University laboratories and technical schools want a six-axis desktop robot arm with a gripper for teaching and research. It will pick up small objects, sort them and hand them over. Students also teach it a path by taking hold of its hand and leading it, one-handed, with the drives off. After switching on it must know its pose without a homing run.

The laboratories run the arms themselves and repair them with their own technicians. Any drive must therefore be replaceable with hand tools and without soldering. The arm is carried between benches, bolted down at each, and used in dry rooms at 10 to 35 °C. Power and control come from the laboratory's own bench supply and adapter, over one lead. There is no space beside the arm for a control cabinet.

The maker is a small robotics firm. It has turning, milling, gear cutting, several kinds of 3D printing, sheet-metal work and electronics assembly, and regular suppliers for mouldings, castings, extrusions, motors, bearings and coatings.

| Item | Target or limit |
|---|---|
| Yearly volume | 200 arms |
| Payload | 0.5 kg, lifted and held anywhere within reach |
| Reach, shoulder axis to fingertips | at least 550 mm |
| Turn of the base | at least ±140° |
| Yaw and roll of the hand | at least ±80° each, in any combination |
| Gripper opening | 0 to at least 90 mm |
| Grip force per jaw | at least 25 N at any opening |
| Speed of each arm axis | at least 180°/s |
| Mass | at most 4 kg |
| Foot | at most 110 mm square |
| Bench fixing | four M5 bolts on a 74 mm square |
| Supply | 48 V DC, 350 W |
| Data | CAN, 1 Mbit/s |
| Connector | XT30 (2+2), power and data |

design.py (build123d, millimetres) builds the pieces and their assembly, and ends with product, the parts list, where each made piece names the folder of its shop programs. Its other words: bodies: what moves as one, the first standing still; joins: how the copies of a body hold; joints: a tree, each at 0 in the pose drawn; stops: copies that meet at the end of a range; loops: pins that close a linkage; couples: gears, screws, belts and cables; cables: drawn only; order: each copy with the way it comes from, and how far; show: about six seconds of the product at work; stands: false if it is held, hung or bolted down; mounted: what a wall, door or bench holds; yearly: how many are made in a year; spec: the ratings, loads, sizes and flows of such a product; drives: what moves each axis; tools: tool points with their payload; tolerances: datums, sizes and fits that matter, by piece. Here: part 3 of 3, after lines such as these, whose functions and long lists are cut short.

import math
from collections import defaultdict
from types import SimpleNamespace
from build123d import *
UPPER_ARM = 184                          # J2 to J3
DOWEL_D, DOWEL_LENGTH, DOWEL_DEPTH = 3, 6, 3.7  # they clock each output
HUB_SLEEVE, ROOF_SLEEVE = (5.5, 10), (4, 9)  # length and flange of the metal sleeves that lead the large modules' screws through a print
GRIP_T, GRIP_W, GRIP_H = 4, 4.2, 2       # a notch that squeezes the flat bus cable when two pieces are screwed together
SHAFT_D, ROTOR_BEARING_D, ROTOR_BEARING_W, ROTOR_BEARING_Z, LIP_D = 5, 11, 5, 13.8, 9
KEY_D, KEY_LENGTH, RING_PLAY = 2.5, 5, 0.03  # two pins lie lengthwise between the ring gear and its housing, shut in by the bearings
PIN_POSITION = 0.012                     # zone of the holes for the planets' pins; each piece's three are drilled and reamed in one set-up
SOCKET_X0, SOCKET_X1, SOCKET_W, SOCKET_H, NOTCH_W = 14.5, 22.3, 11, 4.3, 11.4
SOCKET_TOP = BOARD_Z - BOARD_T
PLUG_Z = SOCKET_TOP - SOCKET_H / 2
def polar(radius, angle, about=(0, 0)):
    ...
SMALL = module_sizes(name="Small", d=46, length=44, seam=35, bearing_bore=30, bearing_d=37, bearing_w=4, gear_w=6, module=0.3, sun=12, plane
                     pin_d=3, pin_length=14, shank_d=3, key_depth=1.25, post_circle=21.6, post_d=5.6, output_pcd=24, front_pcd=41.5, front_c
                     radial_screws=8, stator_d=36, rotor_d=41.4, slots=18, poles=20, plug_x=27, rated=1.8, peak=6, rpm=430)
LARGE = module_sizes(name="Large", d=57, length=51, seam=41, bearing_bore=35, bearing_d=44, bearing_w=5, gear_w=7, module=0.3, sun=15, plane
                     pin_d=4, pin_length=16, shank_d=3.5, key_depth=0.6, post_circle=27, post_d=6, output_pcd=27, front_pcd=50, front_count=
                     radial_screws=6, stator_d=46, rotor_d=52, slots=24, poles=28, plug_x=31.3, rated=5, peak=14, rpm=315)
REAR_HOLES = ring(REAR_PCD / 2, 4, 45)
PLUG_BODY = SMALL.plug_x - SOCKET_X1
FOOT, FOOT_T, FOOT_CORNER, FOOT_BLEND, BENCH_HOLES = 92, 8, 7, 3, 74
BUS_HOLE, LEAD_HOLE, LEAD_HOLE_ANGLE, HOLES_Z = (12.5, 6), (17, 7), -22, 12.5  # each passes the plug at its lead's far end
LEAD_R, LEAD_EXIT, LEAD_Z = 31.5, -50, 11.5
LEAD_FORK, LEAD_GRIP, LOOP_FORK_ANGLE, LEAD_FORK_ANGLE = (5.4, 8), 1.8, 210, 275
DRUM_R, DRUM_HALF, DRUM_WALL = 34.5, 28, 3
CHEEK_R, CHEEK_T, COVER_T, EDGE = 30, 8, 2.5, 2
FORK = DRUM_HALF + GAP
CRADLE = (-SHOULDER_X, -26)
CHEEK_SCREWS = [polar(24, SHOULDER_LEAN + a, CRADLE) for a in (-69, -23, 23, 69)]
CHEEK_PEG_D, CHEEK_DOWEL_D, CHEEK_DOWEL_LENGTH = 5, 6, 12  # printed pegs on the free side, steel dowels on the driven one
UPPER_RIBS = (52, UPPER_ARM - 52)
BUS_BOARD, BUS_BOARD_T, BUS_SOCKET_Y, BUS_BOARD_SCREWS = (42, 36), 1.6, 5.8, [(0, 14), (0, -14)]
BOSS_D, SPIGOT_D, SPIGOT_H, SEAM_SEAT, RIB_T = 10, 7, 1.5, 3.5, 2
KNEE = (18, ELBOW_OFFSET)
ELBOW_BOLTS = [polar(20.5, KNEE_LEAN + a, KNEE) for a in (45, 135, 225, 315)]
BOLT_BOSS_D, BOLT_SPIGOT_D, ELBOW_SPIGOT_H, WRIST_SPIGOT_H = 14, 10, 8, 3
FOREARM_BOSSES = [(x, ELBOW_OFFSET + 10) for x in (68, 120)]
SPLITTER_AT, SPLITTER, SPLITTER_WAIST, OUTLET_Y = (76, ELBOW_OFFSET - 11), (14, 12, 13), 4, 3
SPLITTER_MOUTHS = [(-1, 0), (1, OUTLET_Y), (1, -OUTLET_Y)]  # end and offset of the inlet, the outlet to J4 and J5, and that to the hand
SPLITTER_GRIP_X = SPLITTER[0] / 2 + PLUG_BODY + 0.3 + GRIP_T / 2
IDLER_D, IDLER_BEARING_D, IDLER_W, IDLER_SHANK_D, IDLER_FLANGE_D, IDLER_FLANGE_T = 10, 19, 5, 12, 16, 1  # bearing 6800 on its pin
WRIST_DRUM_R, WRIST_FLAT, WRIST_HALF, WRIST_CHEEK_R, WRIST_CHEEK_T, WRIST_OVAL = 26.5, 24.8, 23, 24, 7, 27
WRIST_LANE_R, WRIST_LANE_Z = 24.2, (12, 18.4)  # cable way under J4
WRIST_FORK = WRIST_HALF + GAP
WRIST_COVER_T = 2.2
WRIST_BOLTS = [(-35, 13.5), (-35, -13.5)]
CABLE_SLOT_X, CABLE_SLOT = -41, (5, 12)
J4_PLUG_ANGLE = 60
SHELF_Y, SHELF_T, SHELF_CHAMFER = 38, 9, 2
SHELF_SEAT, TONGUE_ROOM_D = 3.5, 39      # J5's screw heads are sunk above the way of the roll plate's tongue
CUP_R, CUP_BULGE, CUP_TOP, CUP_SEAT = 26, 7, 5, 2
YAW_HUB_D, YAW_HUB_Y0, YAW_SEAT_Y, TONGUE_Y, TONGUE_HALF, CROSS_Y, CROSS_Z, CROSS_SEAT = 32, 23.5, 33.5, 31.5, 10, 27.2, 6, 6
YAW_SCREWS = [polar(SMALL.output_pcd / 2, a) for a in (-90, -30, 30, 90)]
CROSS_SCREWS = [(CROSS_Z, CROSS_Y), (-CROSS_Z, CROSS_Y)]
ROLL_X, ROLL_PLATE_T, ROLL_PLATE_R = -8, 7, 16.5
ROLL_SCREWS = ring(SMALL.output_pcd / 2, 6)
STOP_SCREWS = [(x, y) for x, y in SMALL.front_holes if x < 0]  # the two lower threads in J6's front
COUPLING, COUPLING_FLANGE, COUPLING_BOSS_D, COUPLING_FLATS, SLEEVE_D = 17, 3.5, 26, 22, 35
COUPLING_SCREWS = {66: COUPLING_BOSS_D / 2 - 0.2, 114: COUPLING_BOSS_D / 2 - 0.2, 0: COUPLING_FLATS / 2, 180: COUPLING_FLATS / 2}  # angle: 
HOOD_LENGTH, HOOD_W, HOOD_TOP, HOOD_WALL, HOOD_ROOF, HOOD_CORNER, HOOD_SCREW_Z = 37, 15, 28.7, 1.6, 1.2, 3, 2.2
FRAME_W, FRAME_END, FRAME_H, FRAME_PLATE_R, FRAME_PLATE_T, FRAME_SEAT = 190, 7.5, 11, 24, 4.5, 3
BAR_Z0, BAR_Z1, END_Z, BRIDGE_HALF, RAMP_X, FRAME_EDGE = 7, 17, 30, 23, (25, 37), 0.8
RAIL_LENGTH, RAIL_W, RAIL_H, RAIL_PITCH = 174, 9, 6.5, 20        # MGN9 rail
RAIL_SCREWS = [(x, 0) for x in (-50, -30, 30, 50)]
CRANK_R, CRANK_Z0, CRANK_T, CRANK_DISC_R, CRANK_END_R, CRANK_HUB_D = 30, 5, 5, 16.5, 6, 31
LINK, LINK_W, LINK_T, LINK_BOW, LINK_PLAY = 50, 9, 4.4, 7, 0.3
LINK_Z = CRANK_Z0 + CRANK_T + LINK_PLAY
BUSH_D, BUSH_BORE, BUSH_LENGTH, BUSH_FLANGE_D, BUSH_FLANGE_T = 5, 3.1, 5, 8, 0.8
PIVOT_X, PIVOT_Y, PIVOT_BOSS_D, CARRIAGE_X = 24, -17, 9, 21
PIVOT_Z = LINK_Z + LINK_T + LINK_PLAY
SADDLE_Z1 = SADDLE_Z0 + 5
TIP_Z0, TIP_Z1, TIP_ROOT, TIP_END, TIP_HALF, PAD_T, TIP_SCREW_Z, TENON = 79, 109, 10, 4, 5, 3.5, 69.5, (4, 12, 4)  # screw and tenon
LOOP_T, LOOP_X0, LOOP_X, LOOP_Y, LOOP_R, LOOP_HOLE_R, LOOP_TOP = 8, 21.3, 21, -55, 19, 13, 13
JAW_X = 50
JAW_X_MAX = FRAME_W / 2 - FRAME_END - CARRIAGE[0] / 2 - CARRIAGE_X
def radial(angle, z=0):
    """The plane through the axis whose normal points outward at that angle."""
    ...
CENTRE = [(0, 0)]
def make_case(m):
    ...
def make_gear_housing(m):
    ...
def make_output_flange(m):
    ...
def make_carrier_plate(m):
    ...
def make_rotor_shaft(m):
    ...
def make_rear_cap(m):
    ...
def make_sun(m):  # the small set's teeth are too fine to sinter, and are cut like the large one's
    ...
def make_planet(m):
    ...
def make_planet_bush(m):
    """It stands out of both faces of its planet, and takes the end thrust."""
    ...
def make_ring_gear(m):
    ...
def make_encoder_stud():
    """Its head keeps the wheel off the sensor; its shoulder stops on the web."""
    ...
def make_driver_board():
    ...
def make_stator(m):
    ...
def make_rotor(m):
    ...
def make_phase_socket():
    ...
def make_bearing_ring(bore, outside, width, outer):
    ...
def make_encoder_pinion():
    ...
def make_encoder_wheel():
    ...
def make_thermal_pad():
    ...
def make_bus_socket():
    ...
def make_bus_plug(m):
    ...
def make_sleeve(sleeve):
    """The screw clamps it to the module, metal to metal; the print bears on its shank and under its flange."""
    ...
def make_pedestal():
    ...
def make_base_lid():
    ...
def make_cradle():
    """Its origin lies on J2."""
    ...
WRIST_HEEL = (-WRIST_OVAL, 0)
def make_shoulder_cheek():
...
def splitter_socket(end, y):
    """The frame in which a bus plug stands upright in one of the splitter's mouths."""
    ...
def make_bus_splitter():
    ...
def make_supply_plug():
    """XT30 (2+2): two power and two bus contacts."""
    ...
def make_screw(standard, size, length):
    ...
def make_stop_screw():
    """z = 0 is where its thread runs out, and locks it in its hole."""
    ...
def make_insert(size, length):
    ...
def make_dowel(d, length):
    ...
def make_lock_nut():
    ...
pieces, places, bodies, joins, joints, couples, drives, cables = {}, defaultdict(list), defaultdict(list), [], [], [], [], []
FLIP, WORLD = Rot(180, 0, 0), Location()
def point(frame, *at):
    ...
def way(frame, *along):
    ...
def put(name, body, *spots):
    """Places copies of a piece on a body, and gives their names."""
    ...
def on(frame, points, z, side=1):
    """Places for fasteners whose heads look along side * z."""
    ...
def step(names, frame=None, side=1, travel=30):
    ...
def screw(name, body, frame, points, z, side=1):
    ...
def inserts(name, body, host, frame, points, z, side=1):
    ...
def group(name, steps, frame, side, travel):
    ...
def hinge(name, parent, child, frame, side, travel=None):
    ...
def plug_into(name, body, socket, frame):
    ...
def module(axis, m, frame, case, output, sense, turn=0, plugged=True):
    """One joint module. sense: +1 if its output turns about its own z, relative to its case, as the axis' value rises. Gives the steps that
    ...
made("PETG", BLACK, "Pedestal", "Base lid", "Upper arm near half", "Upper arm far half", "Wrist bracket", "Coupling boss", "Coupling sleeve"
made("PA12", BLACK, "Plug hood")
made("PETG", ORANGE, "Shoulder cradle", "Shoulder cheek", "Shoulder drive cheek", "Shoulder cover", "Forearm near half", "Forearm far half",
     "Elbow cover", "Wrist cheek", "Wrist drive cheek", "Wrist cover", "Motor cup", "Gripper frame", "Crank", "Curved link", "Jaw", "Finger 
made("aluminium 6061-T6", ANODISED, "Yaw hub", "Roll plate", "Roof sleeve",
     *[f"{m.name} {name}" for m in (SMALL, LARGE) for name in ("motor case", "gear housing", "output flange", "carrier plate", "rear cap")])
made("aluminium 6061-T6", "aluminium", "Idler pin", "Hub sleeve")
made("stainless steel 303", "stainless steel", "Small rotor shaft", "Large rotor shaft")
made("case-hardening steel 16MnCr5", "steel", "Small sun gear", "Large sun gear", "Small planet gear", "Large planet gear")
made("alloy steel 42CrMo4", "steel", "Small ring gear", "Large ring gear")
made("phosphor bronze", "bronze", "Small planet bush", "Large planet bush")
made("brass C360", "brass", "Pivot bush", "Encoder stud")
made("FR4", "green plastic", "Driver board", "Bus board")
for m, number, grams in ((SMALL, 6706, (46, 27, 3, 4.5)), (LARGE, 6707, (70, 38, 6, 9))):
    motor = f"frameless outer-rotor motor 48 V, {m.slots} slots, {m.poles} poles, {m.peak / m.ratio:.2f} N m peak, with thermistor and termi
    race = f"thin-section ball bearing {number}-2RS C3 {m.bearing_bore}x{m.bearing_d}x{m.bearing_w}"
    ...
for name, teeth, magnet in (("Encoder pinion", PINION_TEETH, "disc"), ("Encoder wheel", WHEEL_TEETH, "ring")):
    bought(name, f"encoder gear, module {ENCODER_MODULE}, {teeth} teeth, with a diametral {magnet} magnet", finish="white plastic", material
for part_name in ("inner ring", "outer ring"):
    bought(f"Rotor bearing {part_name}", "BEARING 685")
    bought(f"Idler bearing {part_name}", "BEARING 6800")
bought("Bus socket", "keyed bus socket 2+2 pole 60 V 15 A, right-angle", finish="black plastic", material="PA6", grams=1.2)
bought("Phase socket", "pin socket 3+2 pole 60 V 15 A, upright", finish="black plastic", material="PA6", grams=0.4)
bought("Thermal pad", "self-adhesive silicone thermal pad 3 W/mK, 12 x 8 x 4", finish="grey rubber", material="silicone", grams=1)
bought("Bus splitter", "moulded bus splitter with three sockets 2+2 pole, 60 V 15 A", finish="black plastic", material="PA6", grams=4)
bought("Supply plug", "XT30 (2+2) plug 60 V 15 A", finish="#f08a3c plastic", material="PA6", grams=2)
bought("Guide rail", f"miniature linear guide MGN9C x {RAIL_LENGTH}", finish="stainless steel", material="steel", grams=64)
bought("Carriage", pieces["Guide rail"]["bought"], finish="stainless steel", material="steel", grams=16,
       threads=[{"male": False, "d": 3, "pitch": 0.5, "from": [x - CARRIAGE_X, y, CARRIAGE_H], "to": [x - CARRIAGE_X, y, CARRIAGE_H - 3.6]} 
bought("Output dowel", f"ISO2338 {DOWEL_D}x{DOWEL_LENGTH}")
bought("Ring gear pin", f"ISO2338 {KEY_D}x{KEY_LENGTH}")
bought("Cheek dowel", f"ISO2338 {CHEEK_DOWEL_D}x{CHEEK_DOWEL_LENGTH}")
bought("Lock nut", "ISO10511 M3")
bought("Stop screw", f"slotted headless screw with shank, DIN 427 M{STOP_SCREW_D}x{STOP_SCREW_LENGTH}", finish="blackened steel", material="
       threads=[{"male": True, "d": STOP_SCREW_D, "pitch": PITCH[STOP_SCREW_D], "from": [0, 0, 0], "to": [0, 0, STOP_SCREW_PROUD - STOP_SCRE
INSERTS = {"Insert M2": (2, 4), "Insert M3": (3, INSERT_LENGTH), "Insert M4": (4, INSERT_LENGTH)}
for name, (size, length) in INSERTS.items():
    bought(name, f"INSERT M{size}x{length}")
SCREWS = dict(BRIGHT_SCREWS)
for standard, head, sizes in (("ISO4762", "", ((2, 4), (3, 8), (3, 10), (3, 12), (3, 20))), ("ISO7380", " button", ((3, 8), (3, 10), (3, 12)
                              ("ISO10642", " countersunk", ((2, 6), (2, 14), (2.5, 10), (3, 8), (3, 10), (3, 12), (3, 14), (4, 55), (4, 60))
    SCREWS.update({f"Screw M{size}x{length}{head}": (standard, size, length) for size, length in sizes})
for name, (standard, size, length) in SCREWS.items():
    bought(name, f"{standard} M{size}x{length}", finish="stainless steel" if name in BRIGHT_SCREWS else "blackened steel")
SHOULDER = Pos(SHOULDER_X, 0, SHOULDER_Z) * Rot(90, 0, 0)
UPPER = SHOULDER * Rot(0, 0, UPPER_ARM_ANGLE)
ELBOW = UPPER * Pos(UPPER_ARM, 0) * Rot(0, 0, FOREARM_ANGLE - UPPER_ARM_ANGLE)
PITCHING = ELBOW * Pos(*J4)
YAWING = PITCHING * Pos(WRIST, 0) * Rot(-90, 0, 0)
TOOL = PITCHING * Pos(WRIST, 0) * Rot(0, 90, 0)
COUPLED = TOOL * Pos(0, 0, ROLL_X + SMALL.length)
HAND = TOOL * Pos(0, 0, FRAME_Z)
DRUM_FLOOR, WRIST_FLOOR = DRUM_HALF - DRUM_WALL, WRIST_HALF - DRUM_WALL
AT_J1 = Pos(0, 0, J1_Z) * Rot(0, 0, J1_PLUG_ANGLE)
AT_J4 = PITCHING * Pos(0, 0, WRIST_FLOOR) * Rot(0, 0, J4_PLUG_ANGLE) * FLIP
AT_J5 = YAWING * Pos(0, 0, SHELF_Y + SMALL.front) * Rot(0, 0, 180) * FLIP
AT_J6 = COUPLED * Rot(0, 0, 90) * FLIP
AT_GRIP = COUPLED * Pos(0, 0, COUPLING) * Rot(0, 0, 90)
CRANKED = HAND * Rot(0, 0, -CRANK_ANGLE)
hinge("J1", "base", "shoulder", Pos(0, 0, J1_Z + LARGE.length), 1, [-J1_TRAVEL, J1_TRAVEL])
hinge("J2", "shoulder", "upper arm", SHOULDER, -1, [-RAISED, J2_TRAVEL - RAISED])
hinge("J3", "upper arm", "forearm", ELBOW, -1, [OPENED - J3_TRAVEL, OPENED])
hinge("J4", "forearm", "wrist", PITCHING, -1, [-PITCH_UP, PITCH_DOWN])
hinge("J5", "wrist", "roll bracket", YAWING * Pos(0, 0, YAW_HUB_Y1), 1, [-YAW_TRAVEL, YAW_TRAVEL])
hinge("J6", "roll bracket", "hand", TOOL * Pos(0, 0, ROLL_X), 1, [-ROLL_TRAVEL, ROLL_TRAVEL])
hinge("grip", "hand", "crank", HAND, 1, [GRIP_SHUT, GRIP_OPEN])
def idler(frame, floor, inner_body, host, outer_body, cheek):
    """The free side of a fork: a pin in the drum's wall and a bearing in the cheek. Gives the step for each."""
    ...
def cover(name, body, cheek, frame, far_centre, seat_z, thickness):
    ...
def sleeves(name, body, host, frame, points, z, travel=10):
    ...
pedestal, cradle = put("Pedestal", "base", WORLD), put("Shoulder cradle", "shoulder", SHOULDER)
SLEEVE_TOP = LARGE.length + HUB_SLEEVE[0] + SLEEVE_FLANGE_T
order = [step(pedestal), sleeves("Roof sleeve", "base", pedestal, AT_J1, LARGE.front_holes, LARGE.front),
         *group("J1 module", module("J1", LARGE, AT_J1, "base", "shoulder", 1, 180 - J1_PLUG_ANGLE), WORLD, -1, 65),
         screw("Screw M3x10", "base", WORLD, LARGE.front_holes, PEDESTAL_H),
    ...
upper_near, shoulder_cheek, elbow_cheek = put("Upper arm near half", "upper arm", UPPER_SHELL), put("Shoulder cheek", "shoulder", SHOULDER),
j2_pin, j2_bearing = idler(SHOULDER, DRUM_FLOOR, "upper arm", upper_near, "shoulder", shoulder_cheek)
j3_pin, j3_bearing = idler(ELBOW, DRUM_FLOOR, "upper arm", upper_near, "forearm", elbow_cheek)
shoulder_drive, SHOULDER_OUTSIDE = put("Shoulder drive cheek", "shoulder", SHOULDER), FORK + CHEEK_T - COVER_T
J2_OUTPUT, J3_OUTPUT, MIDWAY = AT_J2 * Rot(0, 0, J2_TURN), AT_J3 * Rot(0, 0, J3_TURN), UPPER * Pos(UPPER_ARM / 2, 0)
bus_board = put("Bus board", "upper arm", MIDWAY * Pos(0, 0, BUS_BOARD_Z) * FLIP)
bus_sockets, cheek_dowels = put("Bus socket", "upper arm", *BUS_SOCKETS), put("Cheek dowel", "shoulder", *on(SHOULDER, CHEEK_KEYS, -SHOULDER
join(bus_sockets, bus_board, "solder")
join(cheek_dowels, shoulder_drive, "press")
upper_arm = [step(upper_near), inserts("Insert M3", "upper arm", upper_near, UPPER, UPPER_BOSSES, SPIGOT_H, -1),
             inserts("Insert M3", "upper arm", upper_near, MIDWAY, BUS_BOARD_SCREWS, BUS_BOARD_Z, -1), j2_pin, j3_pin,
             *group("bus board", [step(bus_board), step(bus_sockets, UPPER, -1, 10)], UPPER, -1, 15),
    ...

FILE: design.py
order += [*group("upper arm", upper_arm, SHOULDER, -1, 80), screw("Screw M3x10 countersunk", "shoulder", SHOULDER, CHEEK_SCREWS, -SHOULDER_OUTSIDE, -1),
          *group("shoulder cheek", [step(shoulder_cheek), j2_bearing], SHOULDER, 1, 15), screw("Screw M3x8", "shoulder", SHOULDER, CHEEK_SCREWS, FORK + 3.5),
          *cover("Shoulder cover", "shoulder", shoulder_drive, SHOULDER, CRADLE, -SHOULDER_OUTSIDE, COVER_T)]

# Forearm, from the near side onto the elbow
forearm_near, wrist_cheek = put("Forearm near half", "forearm", ELBOW), put("Wrist cheek", "forearm", PITCHING)
elbow_drive, wrist_drive = put("Elbow drive cheek", "forearm", ELBOW), put("Wrist drive cheek", "forearm", PITCHING)
bracket = put("Wrist bracket", "wrist", PITCHING)
j4_pin, j4_bearing = idler(PITCHING, WRIST_FLOOR, "wrist", bracket, "forearm", wrist_cheek)
AT_SPLITTER = ELBOW * Pos(*SPLITTER_AT)
splitter = put("Bus splitter", "forearm", AT_SPLITTER)

forearm = [step(forearm_near), inserts("Insert M3", "forearm", forearm_near, ELBOW, FOREARM_BOSSES, SPIGOT_H, -1),
           *group("splitter", [step(splitter), *[plug_into("Small bus plug", "forearm", splitter, AT_SPLITTER * splitter_socket(*at)) for at in SPLITTER_MOUTHS]], ELBOW, -1, 15),
           step(put("Forearm far half", "forearm", ELBOW), ELBOW, -1),
           {**screw("Screw M3x10", "forearm", ELBOW, FOREARM_BOSSES, -SEAM_SEAT, -1), "travel": 30}]
order += [*group("elbow drive cheek", [step(elbow_drive), sleeves("Hub sleeve", "forearm", elbow_drive, J3_OUTPUT, LARGE.output_holes, LARGE.length)], ELBOW, -1, 15),
          screw("Screw M3x12 button", "forearm", J3_OUTPUT, LARGE.output_holes, SLEEVE_TOP),
          *group("forearm", forearm, ELBOW, 1, 70),
          *group("elbow cheek", [step(elbow_cheek), j3_bearing, inserts("Insert M4", "forearm", elbow_cheek, ELBOW, ELBOW_BOLTS, FORK - ELBOW_SPIGOT_H, -1)], ELBOW, 1, 15),
          screw("Screw M4x60 countersunk", "forearm", ELBOW, ELBOW_BOLTS, -SHOULDER_OUTSIDE, -1),
          *cover("Elbow cover", "forearm", elbow_drive, ELBOW, KNEE, -SHOULDER_OUTSIDE, COVER_T)]

# Wrist, from the far side into the forearm
WRIST_OUTSIDE = WRIST_FORK + WRIST_CHEEK_T - WRIST_COVER_T
wrist = [step(bracket), j4_pin, *group("J4 module", module("J4", SMALL, AT_J4, "wrist", "forearm", -1, J4_PLUG_ANGLE), PITCHING, -1, 50),
         screw("Screw M3x10 countersunk", "wrist", AT_J4, REAR_HOLES, -DRUM_WALL, -1),
         *group("J5 module", module("J5", SMALL, AT_J5, "wrist", "roll bracket", -1), YAWING, 1, 20),
         {**screw("Screw M3x8 button", "wrist", YAWING, SMALL.front_holes, SHELF_Y - SHELF_SEAT, -1), "travel": 15},
         step(put("Motor cup", "wrist", YAWING * Pos(0, 0, SHELF_Y)), YAWING, 1, 50), screw("Screw M3x10", "wrist", AT_J5, REAR_HOLES, -CUP_SEAT, -1),
         step(put("Yaw hub", "roll bracket", YAWING), YAWING, -1, 20), {**screw("Screw M3x8", "roll bracket", YAWING, YAW_SCREWS, YAW_SEAT_Y, -1), "travel": 20},
         step(wrist_drive, PITCHING, -1, 15), screw("Screw M3x10 countersunk", "forearm", AT_J4 * Rot(0, 0, J4_PLUG_ANGLE), SMALL.output_holes, WRIST_FLOOR + WRIST_OUTSIDE)]
order += [*group("wrist", wrist, PITCHING, -1, 70),
          *group("wrist cheek", [step(wrist_cheek), j4_bearing, inserts("Insert M4", "forearm", wrist_cheek, PITCHING, WRIST_BOLTS, WRIST_FORK - WRIST_SPIGOT_H, -1)], PITCHING, 1, 15),
          screw("Screw M4x55 countersunk", "forearm", PITCHING, WRIST_BOLTS, -WRIST_OUTSIDE, -1),
          *cover("Wrist cover", "forearm", wrist_drive, PITCHING, WRIST_HEEL, -WRIST_OUTSIDE, WRIST_COVER_T)]

# Roll joint: J6 stands back to back with the gripper's module, and its case turns with the hand
j6_steps, j6_plug = module("J6", SMALL, AT_J6, "hand", "roll bracket", 1, plugged=False)
coupling_boss_copy, sleeve = put("Coupling boss", "hand", COUPLED), put("Coupling sleeve", "hand", COUPLED)
ROUND_COUPLING = [(COUPLED * radial(a, COUPLING / 2).location, face) for a, face in COUPLING_SCREWS.items()]
AT_HOOD = COUPLED * radial(90, COUPLING / 2 + HOOD_SCREW_Z).location
roll = [*j6_steps, step(put("Stop screw", "hand", *on(AT_J6, STOP_SCREWS, SMALL.front)), AT_J6, 1, 10),
        step(put("Roll plate", "roll bracket", TOOL * Pos(0, 0, ROLL_X)), TOOL, -1, 15),
        screw("Screw M3x12", "roll bracket", TOOL, ROLL_SCREWS, ROLL_X - ROLL_PLATE_T, -1),
        *group("coupling boss", [step(coupling_boss_copy), *[inserts("Insert M3", "hand", coupling_boss_copy, f, CENTRE, face) for f, face in ROUND_COUPLING]], TOOL, 1, 10),
        screw("Screw M3x10 button", "hand", COUPLED, REAR_HOLES, COUPLING_FLANGE)]
order += [*group("roll joint", roll, YAWING, -1, 50), {**screw("Screw M3x20", "roll bracket", TOOL, CROSS_SCREWS, CROSS_SEAT), "travel": 32}, j6_plug]

frame_copy, rail = put("Gripper frame", "hand", HAND), put("Guide rail", "hand", HAND * Pos(0, 0, BAR_Z1))
crank, crank_steps, jaw_steps, carriages, loops, stops = put("Crank", "crank", CRANKED), [], [], [], [], []
PIN = polar(CRANK_R, -CRANK_ANGLE)
LINK_ANGLE = math.degrees(math.atan2(PIVOT_Y - PIN[1], JAW_X + PIVOT_X - PIN[0]))
for side, half in (("far", HAND), ("near", HAND * Rot(0, 0, 180))):
    jaw_body, link_body, slid = f"{side} jaw", f"{side} link", half * Pos(JAW_X, 0)
    carriage, jaw = put("Carriage", jaw_body, slid * Pos(CARRIAGE_X, 0, BAR_Z1)), put("Jaw", jaw_body, slid)
    carriages += carriage
    crank_steps += [step(put("Curved link", link_body, half * Pos(*PIN, LINK_Z) * Rot(0, 0, LINK_ANGLE)), HAND),
                    step(put("Pivot bush", "crank", *on(half, [PIN], CRANK_Z0 + CRANK_T + BUSH_LENGTH, -1)), HAND),
                    screw("Screw M3x16 button", "crank", half, [PIN], CRANK_Z0 + CRANK_T + BUSH_LENGTH + BUSH_FLANGE_T),
                    step(put("Lock nut", "crank", *on(half, [PIN], CRANK_Z0, -1)), HAND, -1, 10)]
    across = slid * Plane.YZ.location
    finger = [step(jaw), inserts("Insert M3", jaw_body, jaw, slid, [(PIVOT_X, PIVOT_Y)], PIVOT_Z, -1), inserts("Insert M3", jaw_body, jaw, across, [(0, TIP_SCREW_Z)], PAD_T, -1),
              step(put("Finger tip", jaw_body, slid), across, -1, 15), screw("Screw M3x8 countersunk", jaw_body, across, [(0, TIP_SCREW_Z)], 0, -1)]
    loop_place = slid * Pos(0, 0, SADDLE_Z1) if side == "far" else slid * Pos(0, 0, SADDLE_Z1 + LOOP_T) * FLIP
    jaw_steps += [*group(f"{side} finger", finger, HAND, 1, 20), {**screw("Screw M3x8", jaw_body, slid, CARRIAGE_SCREWS[:2], SADDLE_Z1), "travel": 90},
                  step(put("Finger loop", jaw_body, loop_place), across, 1, 40), screw("Screw M3x16 button", jaw_body, slid, CARRIAGE_SCREWS[2:], SADDLE_Z1 + LOOP_T),
                  step(put("Pivot bush", jaw_body, slid * Pos(PIVOT_X, PIVOT_Y, PIVOT_Z - BUSH_LENGTH)), HAND, -1, 10),
                  screw("Screw M3x10 button", jaw_body, slid, [(PIVOT_X, PIVOT_Y)], PIVOT_Z - BUSH_LENGTH - BUSH_FLANGE_T, -1)]
    hinge(link_body, "crank", link_body, half * Pos(*PIN, LINK_Z + LINK_T / 2), 1)
    joints.append({"name": jaw_body, "type": "slide", "on": "hand", "moves": jaw_body, "at": point(slid, CARRIAGE_X, 0, BAR_Z1 + RAIL_H), "axis": way(half, 1, 0, 0), "range": [-JAW_X, JAW_X_MAX - JAW_X]})
    loops.append({"between": [link_body, jaw_body], "at": point(slid, PIVOT_X, PIVOT_Y, LINK_Z + LINK_T / 2), "axis": way(HAND, 0, 0, 1)})
    stops.append({"joint": jaw_body, "at": JAW_X_MAX - JAW_X, "between": carriage + frame_copy})
gripper = [*module("grip", SMALL, AT_GRIP, "hand", "crank", 1, -CRANK_ANGLE),
           *group("coupling sleeve", [step(sleeve), inserts("Insert M2", "hand", sleeve, AT_HOOD, CENTRE, SLEEVE_D / 2 - 0.1)], TOOL, -1, 10),
           {**screw("Screw M3x10 button", "hand", COUPLED, REAR_HOLES, COUPLING - COUPLING_FLANGE, -1), "travel": 22},
           *group("frame", [step(frame_copy), inserts("Insert M3", "hand", frame_copy, HAND, RAIL_SCREWS, BAR_Z1)], HAND, 1, 10),
           screw("Screw M3x8 button", "hand", HAND, SMALL.front_holes, FRAME_SEAT),
           *group("crank", [step(crank), *crank_steps], HAND, 1, 35), screw("Screw M3x14 countersunk", "crank", CRANKED, ROLL_SCREWS, CRANK_Z0 + CRANK_T),
           step(rail + carriages, HAND), screw("Screw M3x8", "hand", HAND, RAIL_SCREWS, BAR_Z1 + RAIL_H - 3.5), *jaw_steps]
order += [*group("gripper", gripper, TOOL, 1, 20),
          *[screw("Coupling screw" if k < 2 else "Screw M3x10 countersunk", "hand", f, CENTRE, SLEEVE_D / 2) for k, (f, _) in enumerate(ROUND_COUPLING)],
          step(put("Plug hood", "hand", COUPLED * Pos(0, 0, COUPLING / 2)), YAWING, 1, 15), screw("Screw M2x14 countersunk", "hand", AT_HOOD, CENTRE, HOOD_TOP)]

SUPPLY = Plane((51, -7, 24), x_dir=(0.35, 0.94, 0), z_dir=(0.94, -0.35, 0.3)).location
order.append({"put": put("Supply plug", "base", SUPPLY), "from": way(SUPPLY, 0, 0, 1), "travel": 20})

# ================================================================ cables
# Rail 48 V, 7.5 A (15 A for moments): from a fused 350 W bench supply with soft start, stop switch and brake resistor, outside the arm, through the supply plug.
#   The bus board's electrolytic capacitor damps the rail if the plug is mated live, and each driver board has a surge clamp.
# Rails 5 V, 0.1 A and 3.3 V, 0.1 A: made on each driver board by its step-down converter and regulator.
# The flat bus cable, 4.5 x 2.2, has a power pair (AWG 18, FEP) and a CAN pair (1 Mbit/s), drawn as two round strands
#   CAN ends in 120 ohms in the adapter at the supply plug and in the gripper's module; the branches are under 0.3 m. Each driver board has a TVS array on the pair, at its socket.
# Where it winds on the drums of J2, J3 and J4 it slides in its grooves, fed by a loop; its points are listed as fixed
# Six leads. Each is threaded by its last plug, whose cable leaves straight behind, and is clamped at both ends of what moves:
#   supply plug > J1 > base loop > bus board;  J2 > bus board;  J3 > bus board;  bus board > elbow loop > splitter;
#   J5 > J4 > splitter;  gripper > J6 > wrist loop > splitter.
# Each stator's three phase pins (11 A peak in the small, 15 A in the large module) and two thermistor pins plug into the phase socket on its own board.
# Both encoder chips of a module sit on that board, facing the magnets of pinion and wheel. There are no brakes and no fans.
PAIR_D, PAIR_OFFSET = 2.2, 1.15
X, Y, Z = (1, 0, 0), (0, 1, 0), (0, 0, 1)


def via(body, frame, at, heading, across=Z):
    return body, frame, at, heading if isinstance(heading, tuple) else (*polar(1, heading), 0), across


def around(body, frame, radius, angle, sense, z=0, climb=0):
    """A point of a cable that runs round the frame's axis; climb: degrees outward from the tangent."""
    return via(body, frame, (*polar(radius, angle), z), angle + sense * (90 - climb))


def bus(*route):
    for offset in (PAIR_OFFSET, -PAIR_OFFSET):
        cables.append({"d": PAIR_D, "finish": "black rubber", "through": [
            [body, point(frame, *(Vector(at) + Vector(across).normalized() * offset)), way(frame, *heading)] for body, frame, at, heading, across in route]})


def gripped(end, y, sense):
    """The way of a lead between its plug on the bus board and the far side of its grip; sense +1 leads away from the board."""
    return [via("upper arm", MIDWAY, (end * x, y, 0), (end * sense, 0, 0), Y) for x in (SMALL.plug_x, UPPER_ARM / 2 - UPPER_RIBS[0] + GRIP_T / 2)][::sense]


def from_splitter(end, y):
    return [via("forearm", AT_SPLITTER, (end * x, y, 0), X) for x in (SPLITTER[0] / 2 + PLUG_BODY, SPLITTER_GRIP_X + GRIP_T / 2)][::end]


LANE, PLUG_FACE, PLUG_R, DOWN = 30.3, DRUM_FLOOR - SOCKET_TOP, 29.9, (0, 0, -1)
SIDE_ON, AT_ELBOW = Rot(90, 0, 0), UPPER * Pos(UPPER_ARM, 0)
bus(via("base", AT_J1, (PLUG_R - 1, -SOCKET_W / 2, PLUG_Z), -95), around("base", WORLD, LEAD_R, LOOP_FORK_ANGLE, -1, LEAD_Z), around("base", WORLD, LEAD_R + 0.5, 195, -1, LEAD_Z),
    via("base", WORLD, (-39, -1, HOLES_Z - 0.5), 180), via("base", SIDE_ON, (-50, 13.5, 3), (-1, 0.25, 0.4), (0.3, 0.7, 0.6)), via("base", SIDE_ON, (-70, 28, 20), (-0.6, 0.6, 0.5), (0.5, 0.2, 0.8)),
    via("base", SIDE_ON, (-95, 64, 34), (-0.5, 0.85, 0.05), (0.8, 0.5, 0.3)), via("shoulder", SIDE_ON, (-107, 88, 28), (0, 0.9, -0.4), (0.6, 0.3, 0.7)),
    via("shoulder", SIDE_ON, (-88, 103, 15), (0.9, 0.3, -0.4), (0.4, -0.2, 0.9)), via("shoulder", SIDE_ON, (-57, 108, 3), (1, 0, -0.25), (0.2, -0.6, 0.8)), via("shoulder", SHOULDER, (-38, -19.5, 0), -22), around("shoulder", SHOULDER, 37.2, 238, 1),
    around("shoulder", SHOULDER, 37, 268, 1), around("upper arm", UPPER, 36, 162, 1, climb=-5), around("upper arm", UPPER, LANE, 200, 1),
    around("upper arm", UPPER, LANE, 245, 1), around("upper arm", UPPER, LANE, 290, 1), around("upper arm", UPPER, LANE, 326, 1),
    via("upper arm", UPPER, (36, -7.5, 0), 20, (0, -0.6, 0.8)), *[(*p[:4], (0, -1, 0)) for p in gripped(-1, -BUS_SOCKET_Y, -1)])
bus(via("upper arm", UPPER, (PLUG_R, 0, PLUG_FACE), DOWN, Y), *gripped(-1, BUS_SOCKET_Y, -1))
bus(*gripped(1, -BUS_SOCKET_Y, 1), via("upper arm", AT_ELBOW, (-PLUG_R, 0, PLUG_FACE), Z, Y))
bus(*gripped(1, BUS_SOCKET_Y, 1), via("upper arm", AT_ELBOW, (-36, 7.5, 0), 20, (0, 0.6, 0.8)),
    *[around("upper arm", AT_ELBOW, LANE, a, -1) for a in (146, 105, 65, 20)], around("upper arm", AT_ELBOW, 36, -18, -1, climb=5),
    around("forearm", ELBOW, 37.2, 84, -1), around("forearm", ELBOW, 37.2, 62, -1),
    *[via("forearm", ELBOW, (x, y, 0), heading) for x, y, heading in ((32, 28.3, 0), (46, 27.5, -15), (69, 18, 0), (77.6, 26.6, 90), (69, 35.2, 180), (59, 35.2, 180), (51.5, 43, 90))],
    *from_splitter(*SPLITTER_MOUTHS[0]))
OUTLET, J4_LANE, BEND = SPLITTER_GRIP_X + GRIP_T / 2, WRIST_FLOOR - PLUG_Z, 6.6
bus(*from_splitter(*SPLITTER_MOUTHS[1]),  # this bight gives the 27 mm that J4 draws round its drum at full pitch up
    *[via("forearm", AT_SPLITTER, (OUTLET + k * BEND, OUTLET_Y + n * BEND, z), heading) for k, n, z, heading in ((1, 1, 1, 90), (1, 3, 2, 90), (2, 4, 3, 0), (3, 3, 4, -90), (3, 1, 5.5, -90), (4, 0, 7, 0))],
    via("forearm", PITCHING, (-48, -5.5, 12), (1, 0.2, 0.35)), via("forearm", PITCHING, (-35, -3, J4_LANE), X), around("forearm", PITCHING, WRIST_DRUM_R + 1.4, 205, 1, J4_LANE),
    around("wrist", PITCHING, WRIST_DRUM_R + 1.2, 245, 1, J4_LANE), *[around("wrist", PITCHING, WRIST_LANE_R, a, 1, J4_LANE) for a in (290, 325, 0, 30)],
    via("wrist", PITCHING * Rot(0, 0, J4_PLUG_ANGLE), (23.8, -SOCKET_W / 2, J4_LANE), 80))
bus(via("wrist", AT_J4, (25, 0, SOCKET_TOP), Z, Y), via("wrist", AT_J4, (33, 0, SOCKET_TOP + 8), X, Y), via("wrist", PITCHING, (22.3, SHELF_Y + 2, 3), 80, (0.7, 0, -0.7)),
    via("wrist", AT_J5, (25, 0, 25), DOWN, (0, -1, 0)), via("wrist", AT_J5, (25, 0, SOCKET_TOP), DOWN, (0, -1, 0)))
bus(*from_splitter(*SPLITTER_MOUTHS[2]), via("forearm", PITCHING, (-68, -8, -4), 40, (-0.3, 0.4, 0.85)),
    via("forearm", PITCHING, (-54, 1.5, -4), X, Y), via("forearm", PITCHING, (CABLE_SLOT_X - 0.5, 2.5, 10), Z, Y),
    via("forearm", PITCHING, (CABLE_SLOT_X, 3, 33), Z, Y), via("forearm", PITCHING, (-31, 6, 66), (0.7, 0.2, 0.8), Y), via("forearm", PITCHING, (8, 17, 82), (1, 0.3, -0.1), Y),
    via("hand", PITCHING, (50, 32, 55), (0.8, 0.4, -1), (-0.2, 1, 0.3)), via("hand", PITCHING, (81, 49, 14), (0.6, 0, -0.9), (-0.5, 0.6, -0.5)),
    via("hand", COUPLED, (0, 31, 6.4), (0, -1, 0), X), via("hand", COUPLED, (0, SMALL.r + 1, -0.2), DOWN, X), via("hand", COUPLED, (0, SMALL.r + 1.2, SOCKET_H - SOCKET_TOP), DOWN, X))
for x in (-4.1, 4.1):
    cables.append({"d": PAIR_D, "finish": "black rubber", "through": [["hand", point(COUPLED, x, 24.7, z), way(TOOL, *Z)] for z in (SOCKET_H - SOCKET_TOP, COUPLING + SOCKET_TOP - SOCKET_H)]})
for d, finish, z, level, pole in ((2.1, "red rubber", -1.1, -2, -4.2), (2.1, "black rubber", 0.5, 0.1, 0.8), (1.6, "black rubber", 1.3, 2.1, 5)):
    height = LEAD_Z + level
    route = [via("base", AT_J1, (PLUG_R, SOCKET_W / 2, PLUG_Z + z), 95), *[around("base", WORLD, LEAD_R, a, 1, height) for a in (LEAD_FORK_ANGLE, LEAD_EXIT)],
             via("base", WORLD, (*polar(20, LEAD_EXIT + 90, polar(LEAD_R, LEAD_EXIT)), height), LEAD_EXIT + 90), via("base", SUPPLY, (0, pole, 0), Z)]
    cables.append({"d": d, "finish": finish, "through": [[body, point(frame, *at), way(frame, *heading)] for body, frame, at, heading, _ in route]})


def copies(name, shape):
    return [place * shape for place in places[name]]


if __name__ == "__main__":
    assembly = Compound(children=[
        *copies("Pedestal", make_pedestal()),  # Pedestal
        *copies("Base lid", make_base_lid()),  # Base lid
        *copies("Shoulder cradle", make_cradle()),  # Shoulder cradle
        *copies("Shoulder cheek", make_shoulder_cheek()),  # Shoulder cheek
        *copies("Shoulder drive cheek", make_shoulder_drive_cheek()),  # Shoulder drive cheek
        *copies("Shoulder cover", make_shoulder_cover()),  # Shoulder cover
        *copies("Upper arm near half", make_upper_arm(1)),  # Upper arm near half
        *copies("Upper arm far half", make_upper_arm(-1)),  # Upper arm far half
        *copies("Forearm near half", make_forearm(1)),  # Forearm near half
        *copies("Forearm far half", make_forearm(-1)),  # Forearm far half
        *copies("Elbow cheek", make_elbow_cheek()),  # Elbow cheek
        *copies("Elbow drive cheek", make_elbow_drive_cheek()),  # Elbow drive cheek
        *copies("Elbow cover", make_elbow_cover()),  # Elbow cover
        *copies("Wrist cheek", make_wrist_cheek()),  # Wrist cheek
        *copies("Wrist drive cheek", make_wrist_drive_cheek()),  # Wrist drive cheek
        *copies("Wrist cover", make_wrist_cover()),  # Wrist cover
        *copies("Wrist bracket", make_wrist_bracket()),  # Wrist bracket
        *copies("Motor cup", make_cup()),  # Motor cup
        *copies("Yaw hub", make_yaw_hub()),  # Yaw hub
        *copies("Roll plate", make_roll_plate()),  # Roll plate
        *copies("Idler pin", make_idler_pin()),  # Idler pin
        *copies("Hub sleeve", make_sleeve(HUB_SLEEVE)),  # Hub sleeve
        *copies("Roof sleeve", make_sleeve(ROOF_SLEEVE)),  # Roof sleeve
        *copies("Coupling boss", make_coupling_boss()),  # Coupling boss
        *copies("Coupling sleeve", make_coupling_sleeve()),  # Coupling sleeve
        *copies("Plug hood", make_plug_hood()),  # Plug hood
        *copies("Gripper frame", make_gripper_frame()),  # Gripper frame
        *copies("Crank", make_crank()),  # Crank
        *copies("Curved link", make_link()),  # Curved link
        *copies("Pivot bush", make_pivot_bush()),  # Pivot bush
        *copies("Jaw", make_jaw()),  # Jaw
        *copies("Finger tip", make_finger_tip()),  # Finger tip
        *copies("Finger loop", make_finger_loop()),  # Finger loop
        *copies("Guide rail", make_rail()),  # Guide rail
        *copies("Carriage", make_carriage()),  # Carriage
        *copies("Small motor case", make_case(SMALL)),  # Small motor case
        *copies("Small gear housing", make_gear_housing(SMALL)),  # Small gear housing
        *copies("Small output flange", make_output_flange(SMALL)),  # Small output flange
        *copies("Small carrier plate", make_carrier_plate(SMALL)),  # Small carrier plate
        *copies("Small rotor shaft", make_rotor_shaft(SMALL)),  # Small rotor shaft
        *copies("Small rear cap", make_rear_cap(SMALL)),  # Small rear cap
        *copies("Small stator", make_stator(SMALL)),  # Small stator
        *copies("Small rotor", make_rotor(SMALL)),  # Small rotor
        *copies("Small sun gear", make_sun(SMALL)),  # Small sun gear
        *copies("Small planet gear", make_planet(SMALL)),  # Small planet gear
        *copies("Small ring gear", make_ring_gear(SMALL)),  # Small ring gear
        *copies("Small bus plug", make_bus_plug(SMALL)),  # Small bus plug
        *copies("Small planet pin", make_dowel(SMALL.pin_d, SMALL.pin_length)),  # Small planet pin
        *copies("Small planet bush", make_planet_bush(SMALL)),  # Small planet bush
        *copies("Small output bearing inner ring", make_bearing_ring(SMALL.bearing_bore, SMALL.bearing_d, SMALL.bearing_w, False)),  # Small output bearing inner ring
        *copies("Small output bearing outer ring", make_bearing_ring(SMALL.bearing_bore, SMALL.bearing_d, SMALL.bearing_w, True)),  # Small output bearing outer ring
        *copies("Large motor case", make_case(LARGE)),  # Large motor case
        *copies("Large gear housing", make_gear_housing(LARGE)),  # Large gear housing
        *copies("Large output flange", make_output_flange(LARGE)),  # Large output flange
        *copies("Large carrier plate", make_carrier_plate(LARGE)),  # Large carrier plate
        *copies("Large rotor shaft", make_rotor_shaft(LARGE)),  # Large rotor shaft
        *copies("Large rear cap", make_rear_cap(LARGE)),  # Large rear cap
        *copies("Large stator", make_stator(LARGE)),  # Large stator
        *copies("Large rotor", make_rotor(LARGE)),  # Large rotor
        *copies("Large sun gear", make_sun(LARGE)),  # Large sun gear
        *copies("Large planet gear", make_planet(LARGE)),  # Large planet gear
        *copies("Large ring gear", make_ring_gear(LARGE)),  # Large ring gear
        *copies("Large bus plug", make_bus_plug(LARGE)),  # Large bus plug
        *copies("Large planet pin", make_dowel(LARGE.pin_d, LARGE.pin_length)),  # Large planet pin
        *copies("Large planet bush", make_planet_bush(LARGE)),  # Large planet bush
        *copies("Large output bearing inner ring", make_bearing_ring(LARGE.bearing_bore, LARGE.bearing_d, LARGE.bearing_w, False)),  # Large output bearing inner ring
        *copies("Large output bearing outer ring", make_bearing_ring(LARGE.bearing_bore, LARGE.bearing_d, LARGE.bearing_w, True)),  # Large output bearing outer ring
        *copies("Rotor bearing inner ring", make_bearing_ring(SHAFT_D, ROTOR_BEARING_D, ROTOR_BEARING_W, False)),  # Rotor bearing inner ring
        *copies("Rotor bearing outer ring", make_bearing_ring(SHAFT_D, ROTOR_BEARING_D, ROTOR_BEARING_W, True)),  # Rotor bearing outer ring
        *copies("Idler bearing inner ring", make_bearing_ring(IDLER_D, IDLER_BEARING_D, IDLER_W, False)),  # Idler bearing inner ring
        *copies("Idler bearing outer ring", make_bearing_ring(IDLER_D, IDLER_BEARING_D, IDLER_W, True)),  # Idler bearing outer ring
        *copies("Driver board", make_driver_board()),  # Driver board
        *copies("Bus board", make_bus_board()),  # Bus board
        *copies("Phase socket", make_phase_socket()),  # Phase socket
        *copies("Encoder pinion", make_encoder_pinion()),  # Encoder pinion
        *copies("Encoder wheel", make_encoder_wheel()),  # Encoder wheel
        *copies("Encoder stud", make_encoder_stud()),  # Encoder stud
        *copies("Thermal pad", make_thermal_pad()),  # Thermal pad
        *copies("Bus socket", make_bus_socket()),  # Bus socket
        *copies("Bus splitter", make_bus_splitter()),  # Bus splitter
        *copies("Supply plug", make_supply_plug()),  # Supply plug
        *copies("Output dowel", make_dowel(DOWEL_D, DOWEL_LENGTH)),  # Output dowel
        *copies("Ring gear pin", make_dowel(KEY_D, KEY_LENGTH)),  # Ring gear pin
        *copies("Cheek dowel", make_dowel(CHEEK_DOWEL_D, CHEEK_DOWEL_LENGTH)),  # Cheek dowel
        *copies("Lock nut", make_lock_nut()),  # Lock nut
        *copies("Stop screw", make_stop_screw()),  # Stop screw
        *copies("Insert M2", make_insert(*INSERTS["Insert M2"])),  # Insert M2
        *copies("Insert M3", make_insert(*INSERTS["Insert M3"])),  # Insert M3
        *copies("Insert M4", make_insert(*INSERTS["Insert M4"])),  # Insert M4

        *copies("Case screw", make_screw(*SCREWS["Case screw"])),  # Case screw
        *copies("Coupling screw", make_screw(*SCREWS["Coupling screw"])),  # Coupling screw
        *copies("Screw M2x4", make_screw(*SCREWS["Screw M2x4"])),  # Screw M2x4
        *copies("Screw M3x8", make_screw(*SCREWS["Screw M3x8"])),  # Screw M3x8
        *copies("Screw M3x10", make_screw(*SCREWS["Screw M3x10"])),  # Screw M3x10
        *copies("Screw M3x12", make_screw(*SCREWS["Screw M3x12"])),  # Screw M3x12
        *copies("Screw M3x20", make_screw(*SCREWS["Screw M3x20"])),  # Screw M3x20
        *copies("Screw M3x8 button", make_screw(*SCREWS["Screw M3x8 button"])),  # Screw M3x8 button
        *copies("Screw M3x10 button", make_screw(*SCREWS["Screw M3x10 button"])),  # Screw M3x10 button
        *copies("Screw M3x12 button", make_screw(*SCREWS["Screw M3x12 button"])),  # Screw M3x12 button
        *copies("Screw M3x16 button", make_screw(*SCREWS["Screw M3x16 button"])),  # Screw M3x16 button
        *copies("Screw M2x6 countersunk", make_screw(*SCREWS["Screw M2x6 countersunk"])),  # Screw M2x6 countersunk
        *copies("Screw M2x14 countersunk", make_screw(*SCREWS["Screw M2x14 countersunk"])),  # Screw M2x14 countersunk
        *copies("Screw M2.5x10 countersunk", make_screw(*SCREWS["Screw M2.5x10 countersunk"])),  # Screw M2.5x10 countersunk
        *copies("Screw M3x8 countersunk", make_screw(*SCREWS["Screw M3x8 countersunk"])),  # Screw M3x8 countersunk
        *copies("Screw M3x10 countersunk", make_screw(*SCREWS["Screw M3x10 countersunk"])),  # Screw M3x10 countersunk
        *copies("Screw M3x12 countersunk", make_screw(*SCREWS["Screw M3x12 countersunk"])),  # Screw M3x12 countersunk
        *copies("Screw M3x14 countersunk", make_screw(*SCREWS["Screw M3x14 countersunk"])),  # Screw M3x14 countersunk
        *copies("Screw M4x55 countersunk", make_screw(*SCREWS["Screw M4x55 countersunk"])),  # Screw M4x55 countersunk
        *copies("Screw M4x60 countersunk", make_screw(*SCREWS["Screw M4x60 countersunk"])),  # Screw M4x60 countersunk
    ])

product = {
    "name": "Six-axis desktop robot arm with gripper",
    "yearly": 200,
    "pieces": pieces,
    "bodies": dict(bodies),
    "joins": joins,
    "joints": joints,
    "loops": loops,
    "stops": stops + [{"joint": jaw, "at": -JAW_X, "between": ["Finger tip-1", "Finger tip-2"]} for jaw in ("far jaw", "near jaw")],
    "couples": couples,
    "drives": drives,
    "tools": [{"on": "Gripper frame-1", "at": point(HAND, 0, 0, TIP_Z0), "payload_kg": 0.5}],
    "cables": cables,
    "order": order,
    "tolerances": {f"{m.name} {name}": {"features": [{"at": [x, y, z], "size": "H7", "position": PIN_POSITION} for x, y in m.pins]}
                   for m in (SMALL, LARGE) for name, z in (("output flange", m.front - 1), ("carrier plate", m.spigot_z))},
    "stands": False,
    "mounted": ["Pedestal-1"],  # by the user's four M5 bolts
    "show": [
        {"move": {"J1": -50, "J2": 75, "J3": -25, "J4": 40, "J6": 45}, "seconds": 1.4},
        {"move": {"grip": -85}, "seconds": 0.6},
        {"move": {"J1": 0, "J2": 25, "J3": -45, "J4": 20, "J5": 50, "J6": -60}, "seconds": 1.2},
        {"move": {"J1": 55, "J2": 75, "J3": -25, "J4": 40, "J5": 0, "J6": 0}, "seconds": 1.3},
        {"move": {"grip": 0}, "seconds": 0.5},
        {"move": {"J1": 0, "J2": 0, "J3": 0, "J4": 0}, "seconds": 1.3}],
    "spec": {"grams": 3000,
             "volts": 48, "watts": 350,
             "mates": [["Pedestal-1", f"holes {BENCH_HOLES}"]]},
}
